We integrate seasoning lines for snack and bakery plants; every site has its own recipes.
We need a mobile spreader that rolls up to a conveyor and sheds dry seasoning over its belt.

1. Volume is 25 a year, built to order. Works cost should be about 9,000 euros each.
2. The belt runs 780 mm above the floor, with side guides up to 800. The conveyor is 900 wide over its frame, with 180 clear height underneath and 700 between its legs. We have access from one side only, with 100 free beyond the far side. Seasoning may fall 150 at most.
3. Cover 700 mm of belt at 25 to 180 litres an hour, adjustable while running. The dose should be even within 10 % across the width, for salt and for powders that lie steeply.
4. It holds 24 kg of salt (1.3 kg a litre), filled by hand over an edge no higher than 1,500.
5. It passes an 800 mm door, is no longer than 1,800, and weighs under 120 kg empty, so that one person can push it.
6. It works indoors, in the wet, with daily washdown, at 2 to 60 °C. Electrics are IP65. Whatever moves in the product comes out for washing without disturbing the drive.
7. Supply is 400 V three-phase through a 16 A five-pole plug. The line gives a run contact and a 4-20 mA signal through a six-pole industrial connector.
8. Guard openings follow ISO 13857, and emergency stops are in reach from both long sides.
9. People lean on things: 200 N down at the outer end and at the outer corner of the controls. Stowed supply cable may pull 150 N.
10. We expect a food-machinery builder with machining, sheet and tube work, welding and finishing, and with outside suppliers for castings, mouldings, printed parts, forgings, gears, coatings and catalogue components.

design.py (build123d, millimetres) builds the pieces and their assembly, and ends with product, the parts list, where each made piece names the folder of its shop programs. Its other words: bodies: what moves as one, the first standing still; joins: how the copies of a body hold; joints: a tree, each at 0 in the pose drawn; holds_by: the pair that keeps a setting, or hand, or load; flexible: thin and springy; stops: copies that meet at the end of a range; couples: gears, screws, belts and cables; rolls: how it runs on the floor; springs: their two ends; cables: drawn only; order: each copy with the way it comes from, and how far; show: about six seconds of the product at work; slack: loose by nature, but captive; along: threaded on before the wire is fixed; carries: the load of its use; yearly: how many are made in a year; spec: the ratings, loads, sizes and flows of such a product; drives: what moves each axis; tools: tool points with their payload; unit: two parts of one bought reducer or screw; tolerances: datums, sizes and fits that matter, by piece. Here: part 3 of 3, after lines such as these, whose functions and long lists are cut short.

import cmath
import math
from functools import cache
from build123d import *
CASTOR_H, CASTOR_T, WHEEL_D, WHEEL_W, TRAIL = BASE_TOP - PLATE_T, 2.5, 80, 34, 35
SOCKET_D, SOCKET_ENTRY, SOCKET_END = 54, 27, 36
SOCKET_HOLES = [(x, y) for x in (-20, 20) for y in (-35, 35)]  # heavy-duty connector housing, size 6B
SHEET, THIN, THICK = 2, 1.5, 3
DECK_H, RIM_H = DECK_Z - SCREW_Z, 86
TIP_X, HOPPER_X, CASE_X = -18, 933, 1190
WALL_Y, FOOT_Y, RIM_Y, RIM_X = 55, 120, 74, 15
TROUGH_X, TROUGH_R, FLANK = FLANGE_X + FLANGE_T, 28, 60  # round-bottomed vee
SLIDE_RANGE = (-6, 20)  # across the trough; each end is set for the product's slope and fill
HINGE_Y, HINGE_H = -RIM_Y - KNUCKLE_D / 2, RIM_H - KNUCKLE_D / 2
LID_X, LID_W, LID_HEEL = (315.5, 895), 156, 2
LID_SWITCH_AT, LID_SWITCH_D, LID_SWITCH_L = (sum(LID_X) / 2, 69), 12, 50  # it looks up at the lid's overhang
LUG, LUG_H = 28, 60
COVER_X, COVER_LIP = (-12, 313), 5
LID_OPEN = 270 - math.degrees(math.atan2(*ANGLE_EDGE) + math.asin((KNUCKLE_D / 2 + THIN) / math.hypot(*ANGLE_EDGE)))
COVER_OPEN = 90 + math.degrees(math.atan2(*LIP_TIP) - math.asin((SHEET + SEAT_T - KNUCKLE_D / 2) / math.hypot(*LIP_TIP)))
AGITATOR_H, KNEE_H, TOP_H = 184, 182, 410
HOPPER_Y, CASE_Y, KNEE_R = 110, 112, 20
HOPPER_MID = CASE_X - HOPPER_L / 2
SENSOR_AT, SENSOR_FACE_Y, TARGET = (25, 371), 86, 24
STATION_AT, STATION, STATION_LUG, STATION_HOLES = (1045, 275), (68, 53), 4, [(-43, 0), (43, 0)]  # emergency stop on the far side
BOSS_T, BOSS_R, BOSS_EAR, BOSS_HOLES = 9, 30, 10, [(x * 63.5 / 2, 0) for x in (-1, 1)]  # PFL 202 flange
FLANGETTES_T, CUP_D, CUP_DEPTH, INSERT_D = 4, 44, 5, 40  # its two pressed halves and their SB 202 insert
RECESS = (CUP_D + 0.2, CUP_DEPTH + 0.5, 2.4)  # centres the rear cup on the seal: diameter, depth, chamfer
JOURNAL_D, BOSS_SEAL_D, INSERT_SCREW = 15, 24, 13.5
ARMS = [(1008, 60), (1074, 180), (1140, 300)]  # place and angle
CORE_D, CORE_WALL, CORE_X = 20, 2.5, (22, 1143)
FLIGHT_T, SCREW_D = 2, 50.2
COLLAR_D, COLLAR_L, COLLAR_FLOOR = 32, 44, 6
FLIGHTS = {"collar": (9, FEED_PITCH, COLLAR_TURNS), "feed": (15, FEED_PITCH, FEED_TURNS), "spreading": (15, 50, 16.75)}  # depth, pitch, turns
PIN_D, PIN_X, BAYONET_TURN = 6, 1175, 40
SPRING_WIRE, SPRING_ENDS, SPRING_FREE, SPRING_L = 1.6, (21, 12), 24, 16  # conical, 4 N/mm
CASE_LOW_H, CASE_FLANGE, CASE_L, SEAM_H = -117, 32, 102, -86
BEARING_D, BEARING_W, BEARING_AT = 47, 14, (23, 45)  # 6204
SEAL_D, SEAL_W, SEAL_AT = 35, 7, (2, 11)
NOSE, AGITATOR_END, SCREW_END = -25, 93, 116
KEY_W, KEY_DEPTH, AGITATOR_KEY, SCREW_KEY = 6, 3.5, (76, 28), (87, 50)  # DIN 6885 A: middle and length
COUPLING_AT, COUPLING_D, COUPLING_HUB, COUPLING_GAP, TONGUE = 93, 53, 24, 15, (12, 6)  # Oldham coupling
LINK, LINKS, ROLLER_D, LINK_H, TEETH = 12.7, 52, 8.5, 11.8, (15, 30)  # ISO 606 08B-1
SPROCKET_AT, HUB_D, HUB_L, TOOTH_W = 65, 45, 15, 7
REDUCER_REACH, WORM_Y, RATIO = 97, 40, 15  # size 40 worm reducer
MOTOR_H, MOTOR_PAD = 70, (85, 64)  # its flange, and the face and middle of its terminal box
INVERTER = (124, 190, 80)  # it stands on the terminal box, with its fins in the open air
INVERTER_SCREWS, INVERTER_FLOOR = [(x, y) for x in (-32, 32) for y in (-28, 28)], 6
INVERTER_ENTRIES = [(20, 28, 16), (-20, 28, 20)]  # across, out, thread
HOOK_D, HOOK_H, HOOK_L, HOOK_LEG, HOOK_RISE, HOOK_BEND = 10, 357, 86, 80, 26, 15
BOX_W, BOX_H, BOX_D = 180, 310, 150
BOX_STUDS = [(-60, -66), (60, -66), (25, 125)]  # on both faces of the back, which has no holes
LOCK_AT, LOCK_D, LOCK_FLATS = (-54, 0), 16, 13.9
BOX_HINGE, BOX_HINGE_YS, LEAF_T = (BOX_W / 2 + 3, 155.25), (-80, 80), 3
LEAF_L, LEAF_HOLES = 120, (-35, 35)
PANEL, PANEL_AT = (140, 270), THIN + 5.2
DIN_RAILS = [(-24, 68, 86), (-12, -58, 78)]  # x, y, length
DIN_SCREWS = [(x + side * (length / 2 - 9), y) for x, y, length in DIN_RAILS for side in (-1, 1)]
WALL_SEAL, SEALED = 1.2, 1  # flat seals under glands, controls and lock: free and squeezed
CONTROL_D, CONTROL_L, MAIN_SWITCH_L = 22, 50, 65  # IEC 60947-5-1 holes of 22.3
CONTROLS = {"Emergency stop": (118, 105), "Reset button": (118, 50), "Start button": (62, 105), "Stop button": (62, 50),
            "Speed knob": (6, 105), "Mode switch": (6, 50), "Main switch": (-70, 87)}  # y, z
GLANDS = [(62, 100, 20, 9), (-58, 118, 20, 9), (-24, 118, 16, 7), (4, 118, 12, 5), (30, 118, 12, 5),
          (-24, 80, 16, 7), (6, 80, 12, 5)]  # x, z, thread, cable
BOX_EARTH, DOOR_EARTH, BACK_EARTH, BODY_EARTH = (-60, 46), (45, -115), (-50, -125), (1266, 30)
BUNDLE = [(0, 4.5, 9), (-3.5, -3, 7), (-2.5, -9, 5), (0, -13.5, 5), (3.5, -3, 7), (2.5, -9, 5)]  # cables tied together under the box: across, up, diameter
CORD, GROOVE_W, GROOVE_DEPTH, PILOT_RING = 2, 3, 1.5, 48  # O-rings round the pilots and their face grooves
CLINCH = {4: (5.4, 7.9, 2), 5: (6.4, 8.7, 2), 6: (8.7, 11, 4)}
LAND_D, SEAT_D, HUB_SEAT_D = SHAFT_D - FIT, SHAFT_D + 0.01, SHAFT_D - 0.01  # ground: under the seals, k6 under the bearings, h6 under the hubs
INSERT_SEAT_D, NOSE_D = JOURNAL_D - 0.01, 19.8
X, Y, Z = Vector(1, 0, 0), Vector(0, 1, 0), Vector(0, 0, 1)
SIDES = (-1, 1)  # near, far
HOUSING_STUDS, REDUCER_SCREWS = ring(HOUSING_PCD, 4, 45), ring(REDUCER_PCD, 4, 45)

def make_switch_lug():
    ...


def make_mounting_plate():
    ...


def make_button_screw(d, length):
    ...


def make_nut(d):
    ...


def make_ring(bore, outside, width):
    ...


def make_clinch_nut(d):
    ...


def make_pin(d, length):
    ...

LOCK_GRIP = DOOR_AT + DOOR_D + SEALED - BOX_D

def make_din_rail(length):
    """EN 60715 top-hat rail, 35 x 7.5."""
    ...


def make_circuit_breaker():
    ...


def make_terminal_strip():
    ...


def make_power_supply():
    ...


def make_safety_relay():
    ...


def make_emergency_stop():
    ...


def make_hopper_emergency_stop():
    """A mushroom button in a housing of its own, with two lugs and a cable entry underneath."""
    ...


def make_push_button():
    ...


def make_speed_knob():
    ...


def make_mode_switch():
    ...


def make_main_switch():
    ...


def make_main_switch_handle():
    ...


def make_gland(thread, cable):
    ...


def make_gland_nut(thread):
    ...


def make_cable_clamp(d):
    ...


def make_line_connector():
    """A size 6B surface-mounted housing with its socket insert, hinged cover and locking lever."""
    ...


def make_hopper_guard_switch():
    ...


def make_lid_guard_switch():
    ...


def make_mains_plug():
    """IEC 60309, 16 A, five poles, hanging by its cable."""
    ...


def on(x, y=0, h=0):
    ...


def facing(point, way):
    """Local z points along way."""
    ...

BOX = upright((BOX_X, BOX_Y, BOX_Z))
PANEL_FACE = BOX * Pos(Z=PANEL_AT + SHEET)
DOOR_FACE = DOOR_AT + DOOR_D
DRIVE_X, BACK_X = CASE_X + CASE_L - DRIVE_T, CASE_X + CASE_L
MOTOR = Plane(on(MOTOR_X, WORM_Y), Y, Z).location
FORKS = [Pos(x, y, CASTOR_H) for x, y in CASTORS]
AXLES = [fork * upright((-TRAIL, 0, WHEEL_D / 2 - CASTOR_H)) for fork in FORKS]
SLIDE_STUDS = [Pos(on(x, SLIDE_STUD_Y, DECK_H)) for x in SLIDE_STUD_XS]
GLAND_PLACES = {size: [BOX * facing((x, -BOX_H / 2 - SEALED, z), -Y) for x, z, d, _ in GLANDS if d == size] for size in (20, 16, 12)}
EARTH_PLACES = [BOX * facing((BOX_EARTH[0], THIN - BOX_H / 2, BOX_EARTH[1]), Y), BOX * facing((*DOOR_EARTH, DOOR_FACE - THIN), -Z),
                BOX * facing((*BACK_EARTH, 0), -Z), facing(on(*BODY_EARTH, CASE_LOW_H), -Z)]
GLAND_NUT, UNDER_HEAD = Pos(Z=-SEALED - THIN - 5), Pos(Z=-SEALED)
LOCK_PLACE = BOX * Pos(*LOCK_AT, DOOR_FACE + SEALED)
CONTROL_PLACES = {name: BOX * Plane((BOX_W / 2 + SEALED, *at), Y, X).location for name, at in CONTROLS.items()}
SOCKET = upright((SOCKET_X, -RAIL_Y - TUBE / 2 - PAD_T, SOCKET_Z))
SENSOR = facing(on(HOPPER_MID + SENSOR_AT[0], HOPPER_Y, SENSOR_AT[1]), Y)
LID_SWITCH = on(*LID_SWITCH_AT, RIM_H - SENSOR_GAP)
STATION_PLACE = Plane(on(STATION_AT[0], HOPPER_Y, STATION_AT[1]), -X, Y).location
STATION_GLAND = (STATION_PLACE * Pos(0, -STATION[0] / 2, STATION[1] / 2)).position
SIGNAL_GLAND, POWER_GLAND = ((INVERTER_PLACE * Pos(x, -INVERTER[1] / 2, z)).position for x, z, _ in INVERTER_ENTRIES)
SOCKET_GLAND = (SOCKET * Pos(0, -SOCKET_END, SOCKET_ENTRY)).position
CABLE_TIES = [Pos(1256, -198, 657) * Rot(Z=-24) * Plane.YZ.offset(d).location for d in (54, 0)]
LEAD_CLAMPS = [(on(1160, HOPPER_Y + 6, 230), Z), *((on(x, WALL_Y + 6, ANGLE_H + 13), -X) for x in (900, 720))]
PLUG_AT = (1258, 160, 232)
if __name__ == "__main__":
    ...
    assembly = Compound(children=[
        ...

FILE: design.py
        *[BOX * Pos(x, y, THIN) * make_pin(6, 15) for x, y in BOX_STUDS],  # Panel stud
        *[BOX * Pos(x, y, z) * make_nut(6) for z in (THIN, PANEL_AT + SHEET) for x, y in BOX_STUDS],  # Panel nut
        *[BOX * facing((x, y, PANEL_AT), -Z) * make_clinch_nut(4) for x, y in DIN_SCREWS],  # Panel clinch nut
        BOX * Pos(Z=PANEL_AT) * make_mounting_plate(),  # Mounting plate-1
        PANEL_FACE * Pos(*DIN_RAILS[0][:2]) * make_din_rail(DIN_RAILS[0][2]),  # Upper DIN rail-1
        PANEL_FACE * Pos(*DIN_RAILS[1][:2]) * make_din_rail(DIN_RAILS[1][2]),  # Lower DIN rail-1
        *[PANEL_FACE * Pos(x, y, 1) * make_button_screw(4, 6) for x, y in DIN_SCREWS],  # Panel screw
        PANEL_FACE * Pos(6, DIN_RAILS[0][1]) * make_power_supply(),  # Power supply-1
        PANEL_FACE * Pos(-39, DIN_RAILS[1][1]) * make_safety_relay(),  # Safety relay-1
        PANEL_FACE * Pos(-38, DIN_RAILS[0][1]) * make_circuit_breaker(),  # Circuit breaker-1
        PANEL_FACE * Pos(1, DIN_RAILS[1][1]) * make_terminal_strip(),  # Terminal strip-1
        CONTROL_PLACES["Emergency stop"] * make_emergency_stop(),  # Emergency stop-1
        CONTROL_PLACES["Reset button"] * make_push_button(),  # Reset button-1
        CONTROL_PLACES["Start button"] * make_push_button(),  # Start button-1
        CONTROL_PLACES["Stop button"] * make_push_button(),  # Stop button-1
        CONTROL_PLACES["Mode switch"] * make_mode_switch(),  # Mode switch-1
        CONTROL_PLACES["Speed knob"] * make_speed_knob(),  # Speed knob-1
        CONTROL_PLACES["Main switch"] * make_main_switch(),  # Main switch-1
        CONTROL_PLACES["Main switch"] * make_main_switch_handle(),  # Main switch handle-1
        *[place * GLAND_NUT * make_gland_nut(CONTROL_D) for place in list(CONTROL_PLACES.values())[:-1]],  # Control nut
        *[place * make_pin(6, 15) for place in EARTH_PLACES],  # Earth stud
        *[place * make_ring(6.4, 11, 0.7) for place in EARTH_PLACES],  # Toothed washer
        *[place * Pos(Z=0.7) * make_ring(6.4, 13, 0.8) for place in EARTH_PLACES],  # Earth ring terminal
        *[place * Pos(Z=1.5) * make_nut(6) for place in EARTH_PLACES],  # Earth nut
        BOX * Pos(DOOR_EARTH[0], DOOR_EARTH[1] + 30, DOOR_FACE - THIN) * make_cable_clamp(3),  # Cable clamp-1
        *[Plane(point - Y * 6, way.cross(Y), -Y).location * make_cable_clamp(5) for point, way in LEAD_CLAMPS],  # Lead clamp
        *[place * make_gland(20, 9) for place in (*GLAND_PLACES[20], facing(POWER_GLAND, -Z))],  # Gland M20
        *[place * make_gland(16, 7) for place in (*GLAND_PLACES[16], facing(SIGNAL_GLAND, -Z))],  # Gland M16
        *[place * make_gland(12, 5) for place in (*GLAND_PLACES[12], facing(STATION_GLAND, -Z))],  # Gland M12
        facing(SOCKET_GLAND, -Z) * make_gland(20, 7),  # Connector gland-1
        *[place * GLAND_NUT * make_gland_nut(20) for place in GLAND_PLACES[20]],  # Gland nut M20
        *[place * GLAND_NUT * make_gland_nut(16) for place in GLAND_PLACES[16]],  # Gland nut M16
        *[place * GLAND_NUT * make_gland_nut(12) for place in GLAND_PLACES[12]],  # Gland nut M12
        *[place * UNDER_HEAD * make_ring(CONTROL_D, 30, WALL_SEAL) for place in CONTROL_PLACES.values()],  # Control seal
        *[place * UNDER_HEAD * make_ring(20, 24, WALL_SEAL) for place in GLAND_PLACES[20]],  # Sealing washer M20
        *[place * UNDER_HEAD * make_ring(16, 20, WALL_SEAL) for place in (*GLAND_PLACES[16], LOCK_PLACE)],  # Sealing washer M16
        *[place * UNDER_HEAD * make_ring(12, 16, WALL_SEAL) for place in GLAND_PLACES[12]],  # Sealing washer M12
        SOCKET * make_line_connector(),  # Line connector-1
        *[SOCKET * Pos(x, y, 5) * make_button_screw(5, 10) for x, y in SOCKET_HOLES],  # Connector screw
        SENSOR * make_hopper_guard_switch(),  # Hopper guard switch-1
        *[SENSOR * Pos(Z=z) * make_gland_nut(18) for z in (0, -SHEET - 5)],  # Switch lock nut
        Pos(on(LID_SWITCH_AT[0], WALL_Y, LUG_H)) * make_switch_lug(),  # Switch lug-1
        Pos(LID_SWITCH) * make_lid_guard_switch(),  # Lid guard switch-1
        *[Pos(on(*LID_SWITCH_AT, LUG_H + h)) * make_gland_nut(LID_SWITCH_D) for h in (-5, THICK)],  # Lid switch lock nut
        STATION_PLACE * make_hopper_emergency_stop(),  # Hopper emergency stop-1
        *[STATION_PLACE * Pos(x, y) * make_pin(5, 12) for x, y in STATION_HOLES],  # Switch stud
        *[STATION_PLACE * Pos(x, y, STATION_LUG) * make_nut(5) for x, y in STATION_HOLES],  # Switch nut
        Pos(PLUG_AT) * make_mains_plug(),  # Mains plug-1
    ])


# ================================================================ product
STAINLESS, ACETAL, ALUMINIUM, ALUMINIUM_SHEET = "stainless steel 304", "acetal (POM)", "aluminium 6061-T6", "aluminium 5052-H32"
BRUSHED, BLASTED = "stainless steel", "#8b8a88 stainless steel"
GEARMOTOR = "worm gearbox size 40, 15:1, keyed output shaft 18 x 24, with IEC 71 B14 motor 400 V three-phase 370 W 1.1 A 1400 rpm IP65"
CASTOR = f"stainless swivel castor, {WHEEL_D} mm polyamide wheel, {CASTOR_H} high, {TRAIL} trail, 150 kg"
BRAKED_CASTOR = f"{CASTOR}, with brake locking wheel and swivel, trailing pedal within 110 of the swivel"
COUPLING = "Oldham coupling 53 x 63, keyed bores 20 and 18, 40 N m rated, 80 peak, takes 2 mm offset and 1.5 deg"
FLANGE_BEARING = "stainless flange bearing unit PFL 202, 15 mm bore, sealed"
BOX_HINGE_UNIT = f"stainless butt hinge {LEAF_L} x 38"
LOCK = "stainless quarter-turn cam lock, 16 mm, slotted insert"

def made(names, material=STAINLESS, finish=BRUSHED):
    return {name: {"folder": name.lower().replace(" ", "_"), "material": material, "finish": finish} for name in names.split(", ")}


def standard(names, size):
    return {name: {"bought": size, "material": STAINLESS, "finish": BRUSHED} for name in names.split(", ")}


def bought(what, finish=BRUSHED, material=STAINLESS, grams=None, threads=()):
    return {"bought": what, "finish": finish, "material": material, **({"grams": grams} if grams else {}), **({"threads": list(threads)} if threads else {})}


def thread(male, d, pitch, start, end):
    return {"male": male, "d": d, "pitch": pitch, "from": list(start), "to": list(end)}


def weld_stud(d, pitch, length):
    return bought(f"flangeless capacitor-discharge weld stud M{d}x{length} A2", threads=[thread(True, d, pitch, (0, 0, 0), Z * length)])


def hard_clinch_nut(d, pitch):
    """Sold for stainless sheet to HRB 90."""
    return bought(f"hardened self-clinching nut M{d} for stainless sheet", material="stainless steel 420",
                  threads=[thread(False, d, pitch, Z * -0.9, Z * CLINCH[d][2])])


def copies(name, last, first=1):
    return [f"{name}-{k}" for k in range(first, last + 1)]


def castor(part, k):
    """Castors 1 and 2 are the front ones; 3 and 4, at the rear, have brakes."""
    return f"Castor {part}-{k}" if k < 3 else f"Braked castor {part}-{k - 2}"


def each(names):
    """Copies by name; a name without a number is its first copy."""
    return [name if name[0] == "@" or name.rpartition("-")[2].isdigit() else f"{name}-1" for name in names.split(", ")]


def joined(how, one, others):
    return [[each(one)[0], other, how] for other in (each(others) if isinstance(others, str) else others)]


def put(names, way=None, travel=40, **more):
    step = {"put": each(names) if isinstance(names, str) else names, **more}
    return {**step, "from": list(way), "travel": travel} if way else step


def from_sides(name, count, travel=40):
    """The first half of the copies comes from the near side, the rest from the far side."""
    return [put(copies(name, count // 2), -Y, travel), put(copies(name, count, count // 2 + 1), Y, travel)]


def group(name, *steps):
    return {"group": name, "steps": list(steps)}


def hinge(name, parent, at, axis, **more):
    return {"name": name, "type": "hinge", "on": parent, "moves": name, "at": list(at), "axis": list(axis), **more}


def cartridge(name, k, stub):
    front, rear = 2 * k - 1, 2 * k
    return [group(f"{name} shaft", put(stub), put(f"Bearing inner ring-{front}, Bearing outer ring-{front}", -X, 80),
                  put(f"Bearing inner ring-{rear}, Bearing outer ring-{rear}", X, 200), put(f"{name.capitalize()} key", Z)),
            group(f"{name} cartridge", put(f"Bearing housing-{k}"), put(f"Housing O-ring-{k}", -X), put(f"Lip seal-{front}", X, 80),
                  put(f"Seal spacer-{k}", X, 80), put(f"Lip seal-{rear}", X, 80), put(f"@{name} shaft", X, 100), put(f"Circlip-{k}", X, 200),
                  *([put("Coupling pin", Z, 80)] if k == 1 else []))]


def in_box(x, y, z):
    return list((BOX * Pos(x, y, z)).position)


def cable(d, finish, *points, end="frame"):
    """A point may be (point, direction); the last one lies on the body named by end."""
    through = [["frame", *map(list, p)] if len(list(p)) == 2 else ["frame", list(p)] for p in points]
    through[-1][0] = end
    return {"d": d, "finish": finish, "through": through}


def lead(d, finish, *points, end="frame"):
    return cable(d, finish, *(in_box(*p) for p in points), end=end)


def down_gland(k):
    x, z, *_ = GLANDS[k]
    return [(in_box(x, y - BOX_H / 2, z), -Z) for y in (12, -24)]


def from_relay(z):
    """Up from the safety relay's inputs, and over toward the glands."""
    return [(in_box(-38, -8.5, z), Z), (in_box(-18, 14, z), X), (in_box(2, -8, z + 4), -Z)]


def from_control(name, *points):
    return cable(4, GREY, (in_box(BOX_W / 2 + SEALED - CONTROL_L, *CONTROLS[name]), -X), *(in_box(*p) for p in points))


def through_ties(k):
    return [((tie * Pos(*BUNDLE[k][:2])).position, -Plane(tie).z_dir) for tie in CABLE_TIES]


def cable_tie(place):
    """A strap once round the bundle, with its tail."""
    turn = [(-6, -10), (-8, -3), (-5.3, 6), (0, 10), (5.3, 6), (8, -3), (6, -10), (2, -16.5), (-3, -16), (-8, -11), (-17, -12)]
    return cable(1.5, "black plastic", *((place * Pos(*p)).position for p in turn))


def over_hook(k):
    """Turn k of the supply cable, from the hook down the far side."""
    return [(on(BACK_X + 70 - 12 * k, 0, HOOK_H + HOOK_D / 2 + 4.6), Y), (1340 - 10 * k, 112, 1250), (1310 - 10 * k, 190, 1080)]


def behind_box(k):
    return [(1490 - 14 * k, -84, 915), (1498 - 22 * k, -88, 1068), (1422 - 18 * k, -96, 1212 - 3 * k)]


EARTH_STACK = ("Toothed washer", "Earth ring terminal", "Earth nut")
BARREL = [thread(True, CONTROL_D, 1, (0, 0, 0), Z * -14)]
YELLOW, GREY, BLACK, BLUE, EARTH = "#d6d83c rubber", "#858385 rubber", "black rubber", "blue rubber", "#5fa832 rubber"

product = {
    "name": "Mobile cantilever screw spreader",
    "yearly": 25,
    "pieces": {
        **made("Rail, Tie, Crossbar, Tube cap, Front castor plate, Rear castor plate, Plate rib, Post, Post cap, Connector pad", finish=BLASTED),
        **made("Near side wall, Far side wall, Trough, Trough flange, Trough rib, Near deck angle, Far deck angle, Metering slide, Outlet grille, "
               "Trough grid, Switch lug, Knuckle, Pinned knuckle, "
               "Hinge strip, Knuckle seat, Hinge rod, Lid, Tip cover, Hopper front, Near hopper side, Far hopper side, Grid carrier, Hopper grid, Agitator boss, "
               "Agitator journal, Agitator tube, Agitator hub, Agitator arm, Paddle, Screw core, Tip journal, Bayonet collar, "
               "Case wall, Case ledge, Case tray, Bearing housing, Seal spacer, Screw stub, Agitator stub, Pillar, "
               "Drive plate, Cover strap, Case cover, Case top, Cable hook, Box bracket, Bracket foot, Control box, Box frame, Box collar, Box door"),
        **made("Mounting plate", ALUMINIUM_SHEET, "aluminium"),
        **made("Tip bush, Grid rail, Choke block, Chain tensioner", ACETAL, "#d9d5c9 plastic"),
        **made("End plate", ALUMINIUM, "#b5b1a8 aluminium"),
        **made("Door gasket", "foam", "black rubber"),  # closed-cell EPDM sponge
        **standard("Reducer bolt", "ISO4017 M8x16"),
        **standard("Bracket bolt with thread lock", "ISO4017 M8x20"),
        **standard("End bolt", "ISO4017 M8x12"),
        **standard("Tensioner bolt with thread lock", "ISO4017 M8x35"),
        **standard("Deck bolt", "ISO4017 M10x20"),
        **standard("Plate bolt with thread lock", "ISO4017 M6x16"),
        **standard("Grille bolt", "ISO4017 M6x12"),
        **standard("Angle screw, Pillar screw with thread lock, Grid lock screw", "ISO7380 M6x12"),
        **standard("End screw, Carrier screw, Strap screw, Cover screw", "ISO7380 M5x8"),
        **standard("Connector screw", "ISO7380 M5x10"),
        **standard("Cam screw with thread lock", "ISO7380 M6x10"),
        **standard("Grid rail screw, Choke screw, Inverter screw", "ISO7380 M5x16"),
        **standard("Hinge screw", "ISO10642 M4x8"),
        **standard("Panel screw", "ISO7380 M4x6"),
        **standard("Set screw with thread lock", "ISO4026 M6x10"),
        **standard("Insert set screw with thread lock", "ISO4026 M4x4"),
        **standard("End nut, Boss nut, Grid lock nut", "DIN1587 M6"),
        **standard("Angle nut", "DIN1587 M8"),
        **standard("Carrier nut", "DIN1587 M5"),
        **standard("Slide nut", "DIN315 M6"),
        **standard("Panel nut, Earth nut", "ISO4032 M6"),
        **standard("Housing nut, Box nut, Slide lock nut", "ISO7040 M6"),
        **standard("Switch nut", "ISO4032 M5"),
        **{f"{name} clinch nut": hard_clinch_nut(*size) for name, *size in (("Wall", 6, 1), ("Grille", 6, 1), ("Top", 5, 0.8), ("Hinge", 4, 0.7))},
        **standard("Panel clinch nut", "CLINCH M4"),
        **standard("Deck washer", "ISO7089 M10"),
        **standard("Bracket washer, Tensioner washer", "ISO7089 M8"),
        **standard("Slide washer, Plate washer, Box washer, Boss washer", "ISO7089 M6"),
        **standard("Bearing outer ring, Bearing inner ring", "BEARING 6204"),  # S6204-2RS of hardened 440C with food-grade grease
        "Boss O-ring": bought(f"ORING {PILOT_RING}x{CORD}", "brown rubber", "rubber FKM"),
        "Housing O-ring": bought(f"ORING {PILOT_RING}x{CORD}", "brown rubber", "rubber FKM"),
        "End stud": weld_stud(6, 1, 25),
        **{name: weld_stud(6, 1, 20) for name in ("Box stud", "Boss stud")},
        **{name: weld_stud(8, 1.25, 12) for name in ("Angle stud", "Castor stud")},
        "Castor nut": bought("serrated flange lock nut DIN 6923 M8 stainless", threads=[thread(False, 8, 1.25, (0, 0, 0), Z * 8)]),
        "Switch stud": weld_stud(5, 0.8, 12),
        **{name: weld_stud(6, 1, 15) for name in ("Panel stud", "Earth stud")},
        **{name: weld_stud(6, 1, 16) for name in ("Housing stud", "Slide stud")},
        **{f"{name.capitalize()} flight": bought(f"cold-rolled auger flighting, right hand, {SCREW_D:.0f} x {SCREW_D - 2 * depth:.0f} x {FLIGHT_T}, pitch {pitch}")
           for name, (depth, pitch, _) in FLIGHTS.items()},
        "Coupling spring": bought(f"conical compression spring, wire {SPRING_WIRE}, {SPRING_ENDS[0]} to {SPRING_ENDS[1]} across, free length {SPRING_FREE}, 4 N/mm",
                                  material="stainless spring steel 301", grams=5),
        "Circlip": bought("spring retaining clip, circlip DIN 472 47x1.75", material="stainless spring steel 301") | {"flexible": True},
        "Lip seal": bought("radial shaft seal 20x35x7, FKM with PTFE-faced lip", "brown rubber", "rubber FKM", 8),
        "Boss seal": bought("radial shaft seal 15x24x5, FKM with two PTFE-faced lips", "brown rubber", "rubber FKM", 3),
        "Rod spring pin": bought("slotted spring pin ISO 8752 2x8 stainless"),
        "Bush spring pin": bought("slotted spring pin ISO 8752 4x10 stainless"),
        "Coupling pin": bought("centre-grooved pin ISO 8742 6x30 stainless"),  # its ridges stand 0.25 over the hole and aren't drawn
        "Reducer washer": bought("serrated lock washer 8.4x13x0.8 stainless"),
        "Blind clinch nut": bought("self-clinching nut M4 with a closed end, stainless", threads=[thread(False, 4, 0.7, Z * -0.9, Z * 6.2)]),
        "Toothed washer": bought("toothed lock washer DIN 6798 A 6.4 stainless"),
        "Earth ring terminal": bought("ring terminal M6, 1.5 mm2, tinned", "tin", "copper"),  # drawn without its crimp barrel
        "Cable clamp": bought("self-adhesive cable clamp for 3 mm wire", "white plastic", "PA6"),
        "Lead clamp": bought("self-adhesive cable clamp for 5 mm cable", "blue plastic", "PA6"),
        "Agitator key": bought(f"parallel key DIN 6885 A 6x6x{AGITATOR_KEY[1]} stainless"),
        "Screw key": bought(f"parallel key DIN 6885 A 6x6x{SCREW_KEY[1]} stainless"),
        "Stub coupling hub": bought(COUPLING, "aluminium", ALUMINIUM,
                                    threads=[thread(False, 6, 1, (0, 12.8, -COUPLING_HUB / 2), (0, COUPLING_D / 2, -COUPLING_HUB / 2))]),
        "Coupling disc": bought(COUPLING, "black plastic", ACETAL),
        "Reducer coupling hub": bought(COUPLING, "aluminium", ALUMINIUM),
        **{name: bought(f"sprocket 08B-1, {teeth} teeth, stainless, sold with its hub turned to 45 x 22, bored 20 and keywayed",
                        threads=[thread(False, 6, 1, (0, 12.8, HUB_L / 2), (0, HUB_D / 2, HUB_L / 2))])
           for name, teeth in zip(("Screw sprocket", "Agitator sprocket"), TEETH)},
        # The chain pulls 0.9 kN at the rated torque and 1.5 kN in a stall.
        "Chain": bought(f"roller chain 08B-1, hardened and nickel-plated, food-grade grease, 12.7 mm pitch, {LINKS} links, working load 2.6 kN",
                        "nickel", "alloy steel 42CrMo4", 460),
        "Reducer case": bought(GEARMOTOR, "#3d423d paint", "aluminium A380", 1600),
        "Reducer wheel": bought(GEARMOTOR, "bronze", "phosphor bronze", 800),
        "Reducer worm": bought(GEARMOTOR, "steel", "case-hardening steel 16MnCr5", 300),
        "Motor stator": bought(GEARMOTOR, "#2f332e paint", "aluminium A380", 4200,
                               [thread(False, 5, 0.8, *((MOTOR_PAD[0] - deep, y, MOTOR_PAD[1] + z) for deep in (0, 13))) for y, z in INVERTER_SCREWS]),
        "Motor rotor": bought(GEARMOTOR, "steel", "steel C45", 1700),
        "Fan cowl": bought(GEARMOTOR, "#4d5752 paint", "steel DC01", 250),
        "Flange bearing": bought(FLANGE_BEARING, grams=80),
        "Flange bearing insert": bought(FLANGE_BEARING, "blackened steel", grams=110,
                                        threads=[thread(False, 4, 0.7, (0, JOURNAL_D / 2, INSERT_SCREW), (0, 12, INSERT_SCREW))]),
        "Castor top": bought(CASTOR, grams=220),
        "Castor fork": bought(CASTOR, grams=270),
        "Castor wheel": bought(CASTOR, "#e6e1cd plastic", "PA6", 120),
        "Braked castor top": bought(BRAKED_CASTOR, grams=220),
        "Braked castor fork": bought(BRAKED_CASTOR, grams=400),
        "Braked castor wheel": bought(BRAKED_CASTOR, "#e6e1cd plastic", "PA6", 120),
        "Box hinge leaf": bought(BOX_HINGE_UNIT),
        "Door hinge leaf": bought(BOX_HINGE_UNIT),
        "Lock body": bought(LOCK, threads=[thread(True, LOCK_D, 1, (0, 0, 0), Z * -18)]),
        "Lock spindle": bought(LOCK, threads=[thread(False, 6, 1, Z * (-LOCK_GRIP - 2.5), Z * (9 - LOCK_GRIP))]),
        "Lock cam": bought("stainless tongue for quarter-turn lock, 8 mm square"),
        "Lock nut": bought("thin lock nut M16x1 stainless", threads=[thread(False, LOCK_D, 1, (0, 0, 0), Z * 5)]),
        "Upper DIN rail": bought(f"DIN rail EN 60715 35x7.5, {DIN_RAILS[0][2]} long", "zinc steel", "galvanised steel DX51D"),
        "Lower DIN rail": bought(f"DIN rail EN 60715 35x7.5, {DIN_RAILS[1][2]} long", "zinc steel", "galvanised steel DX51D"),
        "Inverter": bought("motor-mounted frequency inverter 400 V three-phase 2.4 A, 1.2 A at 60 C, with safe torque off, IP66, with its gasket",
                           "#3d423d paint", "aluminium A380", 1600,
                           [thread(False, d, 1.5, *((x, deep - INVERTER[1] / 2, z) for deep in (0, 12))) for x, z, d in INVERTER_ENTRIES]),
        "Power supply": bought("DIN rail power supply 230 V to 24 V 1 A, rated to 70 C", "blue plastic", "PC-ABS V0", 170),
        "Safety relay": bought("safety relay 24 V with four two-channel inputs for contacts or electronic outputs, monitored manual reset, rated to 65 C",
                               "yellow plastic", "PA6 V0", 190),
        "Circuit breaker": bought("three-pole circuit breaker 400 V C6 A", "light grey plastic", "PA6 V0", 330),
        "Terminal strip": bought("double-deck terminal block strip 2.5 mm2 500 V, 8 wide, with earth terminals", "grey plastic", "PA6 V0", 120),
        "Emergency stop": bought("emergency stop button 22 mm, two break contacts, IP66", "red plastic", "PA6 V0", 70, BARREL),
        "Hopper emergency stop": bought("emergency stop button in a surface housing, two break contacts, IP66", "red plastic", "PC V0", 190,
                                        [thread(False, 12, 1.5, *((0, deep - STATION[0] / 2, STATION[1] / 2) for deep in (0, 12)))]),
        "Reset button": bought("reset push button 22 mm with 24 V status LED, IP66", "blue plastic", "PA6 V0", 45, BARREL),
        "Start button": bought("push button 22 mm, one make contact, IP66", "green plastic", "PA6 V0", 35, BARREL),
        "Stop button": bought("push button 22 mm, one break contact, IP66", "red plastic", "PA6 V0", 35, BARREL),
        "Mode switch": bought("two-position selector switch 22 mm, IP66", "black plastic", "PA6 V0", 40, BARREL),
        "Speed knob": bought("potentiometer 10k, 22 mm, IP66", "black plastic", "PA6 V0", 40, BARREL),
        "Main switch": bought("three-pole main switch 400 V 16 A, 22 mm centre fixing, IP66", "black plastic", "PA6 V0", 110,
                              [thread(True, CONTROL_D, 1, (0, 0, 0), Z * 7)]),
        "Main switch handle": bought("padlockable rotary handle for main switch", "red plastic", "PA6 V0", 30, [thread(False, CONTROL_D, 1, (0, 0, 0), Z * 9)]),
        "Control nut": bought("fixing nut M22x1", "black plastic", "PA6", threads=[thread(False, CONTROL_D, 1, (0, 0, 0), Z * 5)]),
        **{f"Gland M{d}": bought(f"cable gland M{d}x1.5 IP68", "#cfcdc0 plastic", "PA6", threads=[thread(True, d, 1.5, (0, 0, 0), Z * -8)]) for d in (20, 16, 12)},
        **{f"Gland nut M{d}": bought(f"gland lock nut M{d}x1.5", "#cfcdc0 plastic", "PA6", threads=[thread(False, d, 1.5, (0, 0, 0), Z * 5)]) for d in (20, 16, 12)},
        **{f"Sealing washer M{d}": bought(f"flat sealing washer M{d}, EPDM", "black rubber", "rubber EPDM") for d in (20, 16, 12)},
        "Control seal": bought("panel gasket for 22 mm controls, EPDM", "black rubber", "rubber EPDM"),
        "Connector gland": bought("cable gland M20x1.5 IP68 with reducing seal", "#cfcdc0 plastic", "PA6", threads=[thread(True, 20, 1.5, (0, 0, 0), Z * -8)]),
        "Line connector": bought("heavy-duty connector socket size 6B, 6 poles + PE, surface housing with cover, IP65", "#8d9190 paint", "aluminium A380", 300,
                                 [thread(False, 20, 1.5, (0, -SOCKET_END, SOCKET_ENTRY), (0, 12 - SOCKET_END, SOCKET_ENTRY))]),
        "Hopper guard switch": bought("inductive safety sensor M18x1, 5 mm range, 24 V, two outputs, IP69K", "blackened steel", grams=70,
                                      threads=[thread(True, 18, 1, Z * (SENSOR_FACE_Y - HOPPER_Y), Z * 36)]),
        "Switch lock nut": bought("sensor lock nut M18x1 stainless", threads=[thread(False, 18, 1, (0, 0, 0), Z * 5)]),
        "Lid guard switch": bought("inductive safety sensor M12x1, flush, 4 mm range, 24 V, two outputs, IP69K", grams=30,
                                   threads=[thread(True, LID_SWITCH_D, 1, (0, 0, 0), Z * -LID_SWITCH_L)]),
        "Lid switch lock nut": bought("sensor lock nut M12x1 stainless", threads=[thread(False, LID_SWITCH_D, 1, (0, 0, 0), Z * 5)]),
        "Mains plug": bought("mains plug IEC 60309 400 V 16 A 3P+N+PE", "#a8262c plastic", "PA6", 170),
    },
    "bodies": {
        "frame": each("Rail"),
        "screw": each("Screw stub, Bearing inner ring-1, Bearing inner ring-2, Coupling pin, Coupling spring, Bayonet collar, Screw core, Tip journal, "
                      "Collar flight, Feed flight, Spreading flight, Screw key, Screw sprocket, Set screw with thread lock-1, "
                      "Stub coupling hub, Set screw with thread lock-3, Coupling disc, Reducer coupling hub, Reducer wheel"),
        "agitator": each("Agitator stub, Bearing inner ring-3, Bearing inner ring-4, Agitator key, Agitator sprocket, Set screw with thread lock-2, Agitator tube, "
                         "Agitator journal, Flange bearing insert, Insert set screw with thread lock")
        + copies("Agitator arm", 3) + copies("Paddle", 3) + copies("Agitator hub", 2),
        "motor": each("Motor rotor, Reducer worm"),
        "lid": each("Lid, Knuckle-3, Knuckle-4"),
        "tip cover": each("Tip cover, Knuckle-5, Knuckle-6"),
        "slide": each("Metering slide, Slide lock nut") + copies("Slide stud", 3) + copies("Slide washer", 3) + copies("Slide nut", 2),
        "door": each("Box door, Door gasket, Lock body, Lock nut, Earth stud-2, Toothed washer-2, Earth ring terminal-2, Earth nut-2, Cable clamp")
        + each("Sealing washer M16-3") + copies("Door hinge leaf", 2) + copies("Hinge clinch nut", 4) + copies("Hinge screw", 8, 5),
        "plug": each("Mains plug"),
        "lock": each("Lock spindle, Lock cam, Cam screw with thread lock"),
        **{f"swivel {k}": [castor("fork", k)] for k in range(1, 5)},
        **{f"wheel {k}": [castor("wheel", k)] for k in range(1, 5)},
    },
    # Seams are TIG welds; studs are capacitor-discharge welded. The box's blind nuts are welded all round.
    # Clinch nuts are harder than their sheet, and are pressed until it flows into their undercut.
    "joins": [
        *(j for k in (1, 2) for j in (*joined("weld", f"Rail-{k}", f"Tie-1, Tie-2, Crossbar, Tube cap-{k}, Front castor plate-{k}, Post-{k}"),
                                      *joined("weld", "Crossbar", f"Tube cap-{k + 2}, Rear castor plate-{k}"), [f"Post-{k}", f"Post cap-{k}", "weld"],
                                      [f"Front castor plate-{k}", f"Tube cap-{k}", "weld"])),
        *(j for k, plate in enumerate(copies("Front castor plate", 2) + copies("Rear castor plate", 2))
          for j in joined("weld", plate, copies("Castor stud", 4 * k + 4, 4 * k + 1))),
        *joined("weld", "Tie-2", "Post-1, Post-2"),
        *(j for k in (1, 2, 3, 4) for j in joined("weld", f"Plate rib-{k}", f"Crossbar, Rear castor plate-{(k + 1) // 2}")),
        *joined("weld", "Post", "Connector pad"),
        *joined("weld", "Trough", "Near side wall, Far side wall, Trough flange, Case wall"),
        *joined("weld", "Trough rib", "Trough, Near side wall, Far side wall"),
        *joined("weld", "Near side wall", "Trough flange, Case wall, Near hopper side, Angle stud-1"),
        *joined("weld", "Hinge strip", "Near side wall, Knuckle-1, Knuckle-2"),
        *joined("weld", "Knuckle seat", "Near side wall, Pinned knuckle"),
        *joined("weld", "Far side wall", "Trough flange, Case wall, Far hopper side, Angle stud-2, Switch lug"),
        *joined("weld", "Far hopper side", copies("Switch stud", 2)),
        *joined("weld", "Metering slide", copies("Slide stud", 3)),
        *joined("weld", "Hopper front", "Near side wall, Far side wall, Near hopper side, Far hopper side, Boss stud-1, Boss stud-2"),
        *joined("weld", "Case wall", each("Near hopper side, Far hopper side, Case tray, Case ledge") + copies("Housing stud", 8)),
        *joined("weld", "Trough flange", copies("End stud", 3)),
        *joined("weld", "Lid", "Knuckle-3, Knuckle-4"),
        *joined("weld", "Tip cover", "Knuckle-5, Knuckle-6"),
        *joined("press", "Rod spring pin", "Hinge rod, Pinned knuckle"),  # spring pins are about 0.3 over size when free; drawn as fitted
        *joined("weld", "Screw core", "Tip journal, Bayonet collar, Feed flight, Spreading flight"),
        *joined("weld", "Bayonet collar", "Collar flight"),
        *joined("snap", "Bayonet collar", "Coupling spring"),
        *joined("weld", "Agitator tube", copies("Agitator hub", 2)),
        *(j for k in (1, 2, 3) for j in joined("weld", f"Agitator arm-{k}", f"Agitator tube, Paddle-{k}")),
        *joined("weld", "Case cover", "Case top, Cable hook"),
        *joined("weld", "Box frame", "Control box, Box collar-1, Box collar-2"),
        *joined("weld", "Box collar-1", "Box collar-2"),
        *joined("weld", "Box bracket", "Bracket foot"),
        *joined("weld", "Control box", each("Earth stud-1, Earth stud-3") + copies("Box stud", 3) + copies("Panel stud", 3)),
        *joined("weld", "Case tray", "Earth stud-4"),
        *joined("weld", "Box door", "Earth stud-2"),
        *joined("press", "Near side wall", copies("Wall clinch nut", 5)),
        *joined("press", "Far side wall", copies("Wall clinch nut", 10, 6)),
        *joined("press", "Outlet grille", copies("Grille clinch nut", 3)),
        *joined("press", "Case ledge", copies("Top clinch nut", 2)),
        *joined("press", "Mounting plate", copies("Panel clinch nut", 4)),
        *joined("weld", "Control box", copies("Blind clinch nut", 4)),
        *joined("press", "Box door", copies("Hinge clinch nut", 4)),
        *joined("press", "Screw stub", "Bearing inner ring-1, Bearing inner ring-2, Coupling pin"),
        *joined("press", "Agitator stub", "Bearing inner ring-3, Bearing inner ring-4"),
        *joined("press", "Bearing housing-1", "Lip seal-1, Lip seal-2"),
        *joined("press", "Bearing housing-2", "Lip seal-3, Lip seal-4"),
        *joined("press", "Agitator boss", "Boss seal"),
        *joined("press", "End plate", "Tip bush, Bush spring pin"),
        *joined("glue", "Box door", "Door gasket, Cable clamp"),
        *joined("glue", "Far hopper side", "Lead clamp-1"),
        *joined("glue", "Far side wall", "Lead clamp-2, Lead clamp-3"),
        *joined("snap", "Upper DIN rail", "Power supply, Circuit breaker"),
        *joined("snap", "Lower DIN rail", "Safety relay, Terminal strip"),
    ],
    "joints": [
        hinge("screw", "frame", on(CASE_X), X),
        hinge("agitator", "frame", on(CASE_X, 0, AGITATOR_H), X),
        hinge("motor", "frame", MOTOR.position, Z),
        hinge("lid", "frame", on(sum(LID_X) / 2, HINGE_Y, HINGE_H), X, range=[-LID_OPEN, 0], holds_by="hand"),
        hinge("tip cover", "frame", on(sum(COVER_X) / 2, HINGE_Y, HINGE_H), X, range=[0, COVER_OPEN], holds_by="hand"),
        {"name": "slide", "type": "slide", "on": "frame", "moves": "slide", "at": list(SLIDE_STUDS[1].position), "axis": list(Y),
         "range": list(SLIDE_RANGE), "holds_by": each("Slide washer-1, Far deck angle")},
        hinge("door", "frame", in_box(BOX_HINGE[0], 0, BOX_HINGE[1]), Z, range=[0, 180], after={"lock": 90}, holds_by="hand"),
        hinge("lock", "door", in_box(*LOCK_AT, DOOR_FACE), Y, range=[0, 90], holds_by=each("Lock body, Lock spindle")),  # by the drag of its seal
        {"name": "plug", "type": "ball", "on": "frame", "moves": "plug", "at": list(PLUG_AT), "axis": list(Z), "slack": True},
        *(hinge(f"swivel {k}", "frame", fork.position, Z) for k, fork in enumerate(FORKS, 1)),
        *(hinge(f"wheel {k}", f"swivel {k}", axle.position, Y) for k, axle in enumerate(AXLES, 1)),
    ],
    "stops": [
        {"joint": "lid", "at": 0, "between": each("Lid, Near deck angle")},
        {"joint": "lid", "at": -LID_OPEN, "between": each("Lid, Far side wall")},
        {"joint": "tip cover", "at": 0, "between": each("Tip cover, Far side wall")},
        {"joint": "tip cover", "at": COVER_OPEN, "between": each("Tip cover, Hinge strip")},
        *({"joint": "slide", "at": at, "between": each("Slide stud-2, Far deck angle")} for at in SLIDE_RANGE),
        {"joint": "door", "at": 180, "between": each("Door hinge leaf, Box hinge leaf")},
    ],
    "couples": [
        {"follows": "agitator", "drive": "screw", "ratio": TEETH[0] / TEETH[1], "between": each("Agitator sprocket, Screw sprocket"), "belt": "Chain-1"},
        {"follows": "motor", "drive": "screw", "ratio": RATIO, "between": each("Reducer worm, Reducer wheel"), "unit": True},
    ],
    # 2.5 N m at 1400 rpm through 15:1 at 75 %; the inverter limits the peak to 160 %.
    # Full of salt, screw and agitator together take about 15 N m. 40 cm3 a turn, nine tenths full, give 200 litres an hour at 93 rpm, over 780 of width.
    "drives": [{"joint": "screw", "by": each("Motor stator, Motor rotor"), "rated": 28, "peak": 45, "speed": 560, "brake": False}],
    # The payload is the hopper's fill of salt, which the trough bears.
    "tools": [{"on": "Trough-1", "at": list(on(HOPPER_MID, 0, -TROUGH_R)), "payload_kg": 24}],
    "rolls": {"along": list(X), "wheels": [[f"wheel {k}", castor("wheel", k)] for k in range(1, 5)]},
    "springs": [{"copy": "Coupling spring-1", "from": ["screw", list(on(CORE_X[1] + COLLAR_FLOOR))], "to": ["screw", list(on(CASE_X + NOSE))]}],
    "carries": [{"on": each("Near hopper side, Far hopper side, Trough"), "newtons": 240}],
    # 400 V three-phase, 1.8 A, from the 16 A plug: yellow 5 x 1.5 mm2 cable > main switch > C6 breaker > yellow 4 x 1.5 mm2 > inverter on the motor.
    # 230 V, 0.3 A, from one phase behind the breaker and neutral > power supply. 24 V, 1 A, from it > safety relay and guard switches.
    # Motor, 1.1 A and 1.8 A peak: inverter U V W and PE, inside the terminal box. Its fan is on its shaft; it has no brake or encoder.
    # Safety relay, one pair of inputs each, on grey 4 x 0.34 mm2: 1 both emergency stops in series, 2 hopper guard switch, 3 lid guard switch; 4 is bridged.
    # Its two outputs feed the inverter's safe torque off. The reset button (4 cores, with its lamp) only arms the relay, and starts nothing.
    # Start and stop buttons: the inverter's three-wire control. Stop, safe torque off or loss of mains drops the run latch; only a new press of start sets it.
    # Mode switch: on "local" the speed knob sets the dose; on "line" the connector's 4-20 mA does, and its contact pauses a machine that has been started.
    # Line connector: grey 7 x 0.5 mm2 > terminals. Terminals > grey screened 12 x 0.25 mm2 > inverter. PE: terminals > studs of box and door; box > body.
    # Relay, supply, breaker and lamp lose 5 W, which keeps the box 4 K above the room. At 60 C the motor still gives 22 N m at the screw.
    "cables": [
        cable(9, YELLOW, in_box(62, -93, 100), *down_gland(0), (1450, -250, 700), (1400, -292, 738), (1358, -312, 805), (1321, -318, 930),
              (1296, -308, 1050), (1300, -255, 1160), (1324, -170, 1245), (1346, -90, 1288), *over_hook(0),
              *(p for k in (1, 2, 3) for p in ((1390, 205 + 10 * k, 900), (1535, 110 + 10 * k, 875 - 8 * k), (1530 - 12 * k, -25, 850), *behind_box(k), *over_hook(k))),
              (1312, 135, 860), (1262, 20, 745), (1224, -75, 620), (1217, -120, 530), (1208, -165, 390), (1170, -190, 275), (1090, -185, 200),
              (1003, -135, 165), (950, -40, 158), (990, 72, 155), (1080, 142, 172), (1235, 138, 265), (1347, 55, 370), (1395, 0, 440),
              (1437, -55, 540), (1472, -85, 670), *behind_box(4), *over_hook(4), (1262, 166, 850), (1252, 160, 600),
              (PLUG_AT, -Z), Vector(PLUG_AT) - Z * 30, end="plug"),
        cable(9, YELLOW, (in_box(-57, 27, 42), -Z), in_box(-58, -60, 90), *down_gland(1), *through_ties(0), (1220, -158, 712), (1268, -108, 767),
              (1360, -55, 783), (1402, 75, 795), (POWER_GLAND - Z * 70, Z), (POWER_GLAND + Z * 14, Z)),
        cable(7, GREY, (in_box(-12, -60, 58.7), -Y), in_box(-17, -100, 112), *down_gland(2), (1366, -234, 675), *through_ties(1),
              (1195, -178, 665), (1150, -158, 695), (SOCKET_GLAND - Z * 24, Z), (SOCKET_GLAND + Z * 14, Z)),
        cable(7, GREY, (in_box(-14, -88, 46), -Z), *down_gland(5), (1368, -216, 668), *through_ties(4), (1228, -142, 660), (1240, -85, 700),
              (1300, 40, 760), (1360, 135, 830), (SIGNAL_GLAND - Z * 50, Z), (SIGNAL_GLAND + Z * 14, Z)),
        cable(5, GREY, *from_relay(94), in_box(4, -60, 116), *down_gland(3), (1380, -230, 672), *through_ties(2), (1222, -145, 670), (1226, -88, 716), (1205, 40, 758),
              (1190, 140, 820), (1165, 132, 1020), LEAD_CLAMPS[0], (1125, 160, 1245), (1093, 188, 1285), ((SENSOR * Pos(Z=42)).position, -Y), (SENSOR * Pos(Z=36)).position),
        cable(5, GREY, *from_relay(82), in_box(14, -70, 108), *down_gland(4), (1395, -233, 666), *through_ties(3), (1214, -145, 664), (1218, -88, 710), (1213, 40, 750),
              (1200, 148, 816), (1156, 146, 915), (1100, 90, 958), (980, 68, 964), *LEAD_CLAMPS[1:], (670, 68, 950), (625, 70, 938),
              (LID_SWITCH - Z * (LID_SWITCH_L + 6), Z), LID_SWITCH - Z * LID_SWITCH_L),
        cable(5, GREY, *from_relay(70), in_box(6, -70, 78), *down_gland(6), (1388, -214, 662), *through_ties(5), (1218, -147, 655), (1211, -88, 704), (1197, 40, 750),
              (1178, 146, 816), (1100, 146, 980), (STATION_GLAND - Z * 50, Z), (STATION_GLAND + Z * 14, Z)),
        *map(cable_tie, CABLE_TIES),
        lead(5, BLACK, (55, -47, 74), (55, -32, 66), (48, -22, 34), (20, -8, 22), (-14, 4, 26), (-20, 27, 34)),  # main switch to breaker
        lead(3, BLACK, (-20, 109, 40), (-18, 123, 40), (-8, 131, 40), (2, 124, 40), (4, 113, 40)),  # breaker to power supply
        lead(3, BLUE, (58, -93, 72), (56, -110, 66), (40, -120, 44), (22, -108, 32), (18, -88, 30)),  # neutral to terminals
        lead(3, EARTH, (66, -93, 72), (63, -116, 64), (40, -128, 40), (15, -112, 30), (10, -88, 30)),  # PE to terminals
        lead(3, BLUE, (12, -28, 36), (12, 23, 40)),  # neutral to power supply
        lead(3, BLUE, (0, 23, 54), (-5, 13, 53), (-22, 8, 51), (-38, 3, 49), (-43, -8.5, 48)),  # 24 V to relay
        lead(4, GREY, (-39, -107.5, 26), (-35, -121, 26), (-20, -127, 24), (-5, -114, 22), (-2, -88, 22)),  # safe torque off
        from_control("Emergency stop", (14, 104, 122), (-4, 70, 140), (-32, -10, 148), (-39, -32, 140), (-39, -36, 126.7)),
        from_control("Reset button", (23, 108, 66), (24, 88, 106), (8, 56, 134), (-28, -28, 154), (-39, -50, 142), (-39, -54, 126.7)),
        from_control("Start button", (23, 42, 98), (20, 10, 74), (6, -14, 52), (4, -28, 48)),
        from_control("Stop button", (23, 42, 48), (21, 14, 46), (0, -10, 42), (-4, -28, 42)),
        from_control("Speed knob", (22, -6, 90), (19, -22, 78), (18, -36, 68), (18, -39, 54.7)),
        from_control("Mode switch", (23, -4, 49), (20, -28, 48)),
        lead(3, EARTH, (-18, -88, 34), (-22, -114, 37), (-38, -144, 43), (-53.5, -151.5, 46)),  # box earth
        cable(3, EARTH, in_box(BACK_EARTH[0] - 6, BACK_EARTH[1], -2), (1335, -108, 788), (1290, -55, 792), (BODY_EARTH[0], 0, 808),
              on(BODY_EARTH[0], BODY_EARTH[1] - 6, CASE_LOW_H - 2)),  # body earth
        {"d": 3, "finish": EARTH, "through": [  # door earth, with a slack loop for the door's whole swing
            *(["frame", in_box(*p)] for p in ((-12, -38, 54.7), (-13, -38, 90), (-6, -34, 126), (6, -10, 142), (13, 16, 147), (30, 30, 152), (45, 12, 158))),
            *(["door", in_box(DOOR_EARTH[0], DOOR_EARTH[1] + y, DOOR_FACE - THIN - 4), list(-Z)] for y in (40, 6))]},
    ],
    "order": [
        put("Crossbar"), put(copies("Rail", 2), -X), put(copies("Tube cap", 2), -X), put("Tube cap-3", -Y), put("Tube cap-4", Y),
        put(copies("Tie", 2), Z, 80), put(copies("Front castor plate", 2) + copies("Rear castor plate", 2), Z),
        put(copies("Plate rib", 4), Z),
        put(copies("Post", 2), Z), put(copies("Post cap", 2), Z), put("Connector pad", -Y), put(copies("Castor stud", 16), -Z, 60),
        *(put([castor(part, k) for part in ("top", "fork", "wheel")], -Z, 60) for k in range(1, 5)),
        *(put(copies("Castor nut", 16)[side > 0::2], path=[[0, 0, -10], [0, 20 * side, 0], [0, 0, -100]]) for side in SIDES),
        group("near wall", put("Near side wall"), put(copies("Wall clinch nut", 5), Y), put("Angle stud-1", -Y, 80),
              put("Hinge strip, Knuckle seat", -Y, 60), put("Knuckle-1, Knuckle-2, Pinned knuckle", -Y, 60)),
        group("far wall", put("Far side wall"), put(copies("Wall clinch nut", 10, 6), -Y), put("Angle stud-2, Switch lug", Y, 80)),
        group("flange", put("Trough flange"), put(copies("End stud", 3), -X)),
        group("ledge", put("Case ledge"), put(copies("Top clinch nut", 2), -Z)),
        group("case", put("Case wall"), put("@ledge", X), put(copies("Housing stud", 8), X), put("Case tray", X, 60),
              put("Earth stud-4", -Z)),
        group("lid", put("Lid"), put("Knuckle-3, Knuckle-4", -Y)),
        group("tip cover", put("Tip cover"), put("Knuckle-5, Knuckle-6", -Z)),
        group("body", put("Trough"), put("@flange", -X), put("Trough rib", -Z), put("@near wall", -Y), put("@far wall", Y), put("@case", X),
              put("Near hopper side, Far hopper side", Z, 340), put("Hopper front", Z, 340), put(copies("Boss stud", 2), -X), put(copies("Switch stud", 2), Y),
              put("Near deck angle", -Y, 80), put("Far deck angle", Y, 80), *from_sides("Angle screw", 10, 80), *from_sides("Angle nut", 2, 80)),
        put("@body", Z, 100), put(copies("Deck washer", 4), Z), put(copies("Deck bolt", 4), Z),
        group("slide", put("Metering slide"), put(copies("Slide stud", 3), Z)),
        put("@slide", -Z, 60), put(copies("Slide washer", 3), Z), put("Slide lock nut", Z), put(copies("Slide nut", 2), Z),
        group("grille", put("Outlet grille"), put(copies("Grille clinch nut", 3), -Z)),
        put("@grille", -Z, 60), put(copies("Grille bolt", 3), Z),
        *cartridge("screw", 1, "Screw stub"), *cartridge("agitator", 2, "Agitator stub"),
        put("@screw cartridge", X, 130), put("@agitator cartridge", X, 130), put(copies("Housing nut", 8), X, 100),
        group("screw", put("Screw core"), put("Bayonet collar", X), put("Collar flight", X, 60), put("Feed flight", -X, 1150),
              put("Spreading flight", -X, 950), put("Tip journal", -X), put("Coupling spring", X, 60)),
        put("@screw", -X, 1250, turn={"at": list(on(PIN_X)), "axis": list(X), "angle": BAYONET_TURN}),
        group("end plate", put("End plate"), put("Bush spring pin", X), put("Tip bush", X)),
        put("@end plate", -X), put(copies("End nut", 3), -X), *from_sides("End bolt", 2), *from_sides("End screw", 2, 80),
        put("Choke block", path=[[-40, 0, 0], [0, 0, 100]]), put("Trough grid", Z, 100), put(copies("Grid rail", 2), Z, 100),
        *from_sides("Grid rail screw", 6), *from_sides("Choke screw", 2),
        put("@tip cover", path=[[0, -10, 0], [0, 0, 40]]), put("@lid", -Y, 60), put("Hinge rod", -X, 960), put("Rod spring pin", Z, 340),
        group("agitator", put("Agitator tube"), put(copies("Agitator arm", 3), X, 210), put("Agitator hub-1", -X), put("Agitator hub-2", X),
              *(put(f"Paddle-{k}", Z.rotate(Axis.X, angle)) for k, (_, angle) in enumerate(ARMS, 1))),
        put("@agitator", path=[[-23, 0, 0], [0, 0, 330]]), put("Agitator journal", -X, 70),
        group("boss", put("Agitator boss"), put("Boss seal, Boss O-ring", X)),
        put("@boss", -X), put("Flange bearing, Flange bearing insert", -X), put(copies("Boss washer", 2), -X), put(copies("Boss nut", 2), -X),
        put("Insert set screw with thread lock", Z),
        put(copies("Grid carrier", 2), Z, 230), *from_sides("Carrier screw", 4),
        put(copies("Carrier nut", 2), Y, 15), put(copies("Carrier nut", 4, 3), -Y, 15),
        group("hopper switch", put("Hopper guard switch"), put("Switch lock nut-1", Y)),
        put("@hopper switch", Y), put("Switch lock nut-2", -Y),
        put("Hopper grid", Z, 100), put("Grid lock screw", X, 20), put("Grid lock nut", -X),
        group("lid switch", put("Lid guard switch"), put("Lid switch lock nut-1", Z)),
        put("@lid switch", path=[[0, 0, -30], [0, 100, 0]]), put("Lid switch lock nut-2", Z),
        put("Hopper emergency stop", Y), put(copies("Switch nut", 2), Y), put(copies("Lead clamp", 3), Y, 80),
        put("Screw sprocket, Agitator sprocket", X, 180), put(copies("Set screw with thread lock", 2), Z, 20), put("Chain", in_place="threaded"),
        put(copies("Cover strap", 2), X, 100), *from_sides("Strap screw", 8),
        put(copies("Pillar", 6), X, 100), put("Stub coupling hub, Coupling disc, Reducer coupling hub", X), put("Set screw with thread lock-3", Z, 20),
        *(put(copies("Pillar screw with thread lock", 4)[side > 0::2], path=[[-20, 0, 0], [0, 100 * side, 0]]) for side in SIDES),
        put(copies("Pillar screw with thread lock", 6, 5), path=[[-20, 0, 0], [0, 0, -60], [-1300, 0, 0]]),
        group("drive", put("Drive plate"), put("Chain tensioner", -X), put("Tensioner washer", -X), put("Tensioner bolt with thread lock", -X)),
        put("@drive", X, 180), put(copies("Plate washer", 6), X, 200), put(copies("Plate bolt with thread lock", 6), X, 200),
        put("Reducer case, Reducer wheel, Reducer worm, Motor stator, Motor rotor, Fan cowl", X, 150),
        *(put([f"{name}-{k}" for k, (y, _) in enumerate(REDUCER_SCREWS, 1) if y * side > 0], path=[[18, 0, 0], [0, 120 * side, 0]])
          for name in ("Reducer washer", "Reducer bolt") for side in SIDES),
        put("Inverter", Y), put(copies("Inverter screw", 4), Y, 100),
        group("cover", put("Case cover"), put("Case top", Z), put("Cable hook", X)),
        put("@cover", Z, 520), *from_sides("Cover screw", 4), put(copies("Cover screw", 6, 5), Z),
        group("panel", put("Mounting plate"), put(copies("Panel clinch nut", 4), Y), put("Upper DIN rail, Lower DIN rail", -Y),
              put(copies("Panel screw", 4), -Y)),
        group("bracket", put("Box bracket"), put("Bracket foot", Y)),
        group("door", put("Box door"), put(copies("Hinge clinch nut", 4), -X), put("Earth stud-2", Y),
              *(put(f"{name}-2", Y) for name in EARTH_STACK), put("Cable clamp", Y),
              put("Door gasket", Y), put("Sealing washer M16-3", -Y), put("Lock body, Lock spindle", -Y), put("Lock nut", Y), put("Lock cam", Y), put("Cam screw with thread lock", Y)),

        group("control box", put("Control box"), put(copies("Blind clinch nut", 4), -X), put("Earth stud-1", Z),
              put(copies("Panel stud", 3), -Y, 180), put(copies("Box stud", 3) + ["Earth stud-3"], Y), put("Box frame", -Y),
              put("Box collar-1", -Y), put("Box collar-2", -Y), *(put(f"{name}-1", Z) for name in EARTH_STACK),
              put(copies("Sealing washer M20", 2) + copies("Sealing washer M16", 2) + copies("Sealing washer M12", 3), -Z), put(copies("Control seal", 7), X),
              put(copies("Gland M20", 2) + copies("Gland M16", 2) + copies("Gland M12", 3), -Z),
              put(copies("Gland nut M20", 2) + copies("Gland nut M16", 2) + copies("Gland nut M12", 3), Z),
              put("@bracket", Y), put(copies("Box washer", 3), Y), put(copies("Box nut", 3), Y), put(copies("Panel nut", 3), -Y, 180),
              put("@panel", -Y, 180), put(copies("Panel nut", 6, 4), -Y, 180), put(", ".join(list(CONTROLS)[:-1]), X, 60),
              put(copies("Control nut", 6), path=[[-52, 0, 0], [0, -160, 0]]), put("Main switch", path=[[-25, 0, 0], [0, -130, 0]]), put("Main switch handle", X),
              *(put(name, -Y, 180) for name in ("Power supply", "Safety relay", "Circuit breaker", "Terminal strip")),
              put("@door", path=[[8, 0, 0], [0, -60, 0]]), *(put(f"Box hinge leaf-{k}, Door hinge leaf-{k}", X) for k in (1, 2)),
              put(copies("Hinge screw", 8), X)),
        put("@control box", -Y, 100), put(copies("Bracket washer", 2), X, 230), put(copies("Bracket bolt with thread lock", 2), X, 230),
        *(put(f"{name}-{k}", way) for k, way in ((3, Y), (4, -Z)) for name in EARTH_STACK),
        put("Line connector", -Y), put(copies("Connector screw", 4), -Y, 80), put("Gland M20-3, Gland M16-3, Gland M12-4, Connector gland", -Z), put("Mains plug", Y, 80),
    ],
    "show": [
        {"move": {"roll": -300}, "seconds": 1.2},
        {"move": {"lid": -LID_OPEN, "slide": 8}, "seconds": 1.2},
        {"move": {"screw": 1440}, "seconds": 3, "steady": True},
        {"move": {"lid": 0, "tip cover": COVER_OPEN, "slide": SLIDE_RANGE[1]}, "seconds": 1.2},
    ],
    "tolerances": {
        **{name: {"general": "ISO 2768-mK",
                  "features": [*({"at": [SEAT_D / 2, 0, z + BEARING_W / 2], "size": [-0.008, 0.005], "ra": 0.8} for z in BEARING_AT),  # 20 k6
                               {"at": [LAND_D / 2, 0, SEAL_AT[1]], "size": "h7", "ra": 0.4},
                               {"at": [HUB_SEAT_D / 2, 0, SPROCKET_AT + HUB_L], "size": [-0.003, 0.01]}]}  # 20 h6
           for name in ("Screw stub", "Agitator stub")},
        "Agitator journal": {"general": "ISO 2768-mK", "features": [{"at": [INSERT_SEAT_D / 2, 0, 0], "size": [-0.001, 0.01], "ra": 0.4}]},  # 15 h6
        "Agitator boss": {"general": "ISO 2768-mK", "features": [{"at": [BOSS_SEAL_D / 2, 0, BOSS_T], "size": "H8"},
                                                                 {"at": [RECESS[0] / 2, 0, CUP_DEPTH - 1], "size": "H9", "position": 0.05}]},
        "Bearing housing": {"general": "ISO 2768-mK", "features": [{"at": [BEARING_D / 2, 0, BEARING_AT[1]], "size": "H7"},
                                                                   {"at": [SEAL_D / 2, 0, SEAL_AT[1]], "size": "H8"}]},
    },
    "spec": {"grams": 85000, "size": [1600, 656, 1346], "volts": 400, "watts": 370, "ip": 65, "use": "indoor, wet, washdown", "celsius": [2, 60], "rpm": 1400,
             "loads": [{"joint": "screw", "newton_metres": 28}, {"joint": "agitator", "newton_metres": 55},
                       {"on": "Control box-1", "newtons": 200, "way": list(-Z), "at": in_box(BOX_W / 2, BOX_H / 2, BOX_D)},
                       {"on": "End plate-1", "newtons": 200, "way": list(-Z), "at": list(on(TIP_X, 0, RIM_H))},
                       {"on": "Cable hook-1", "newtons": 150, "way": list(-Z), "at": list(on(BACK_X + 60, 0, HOOK_H))}]},
}
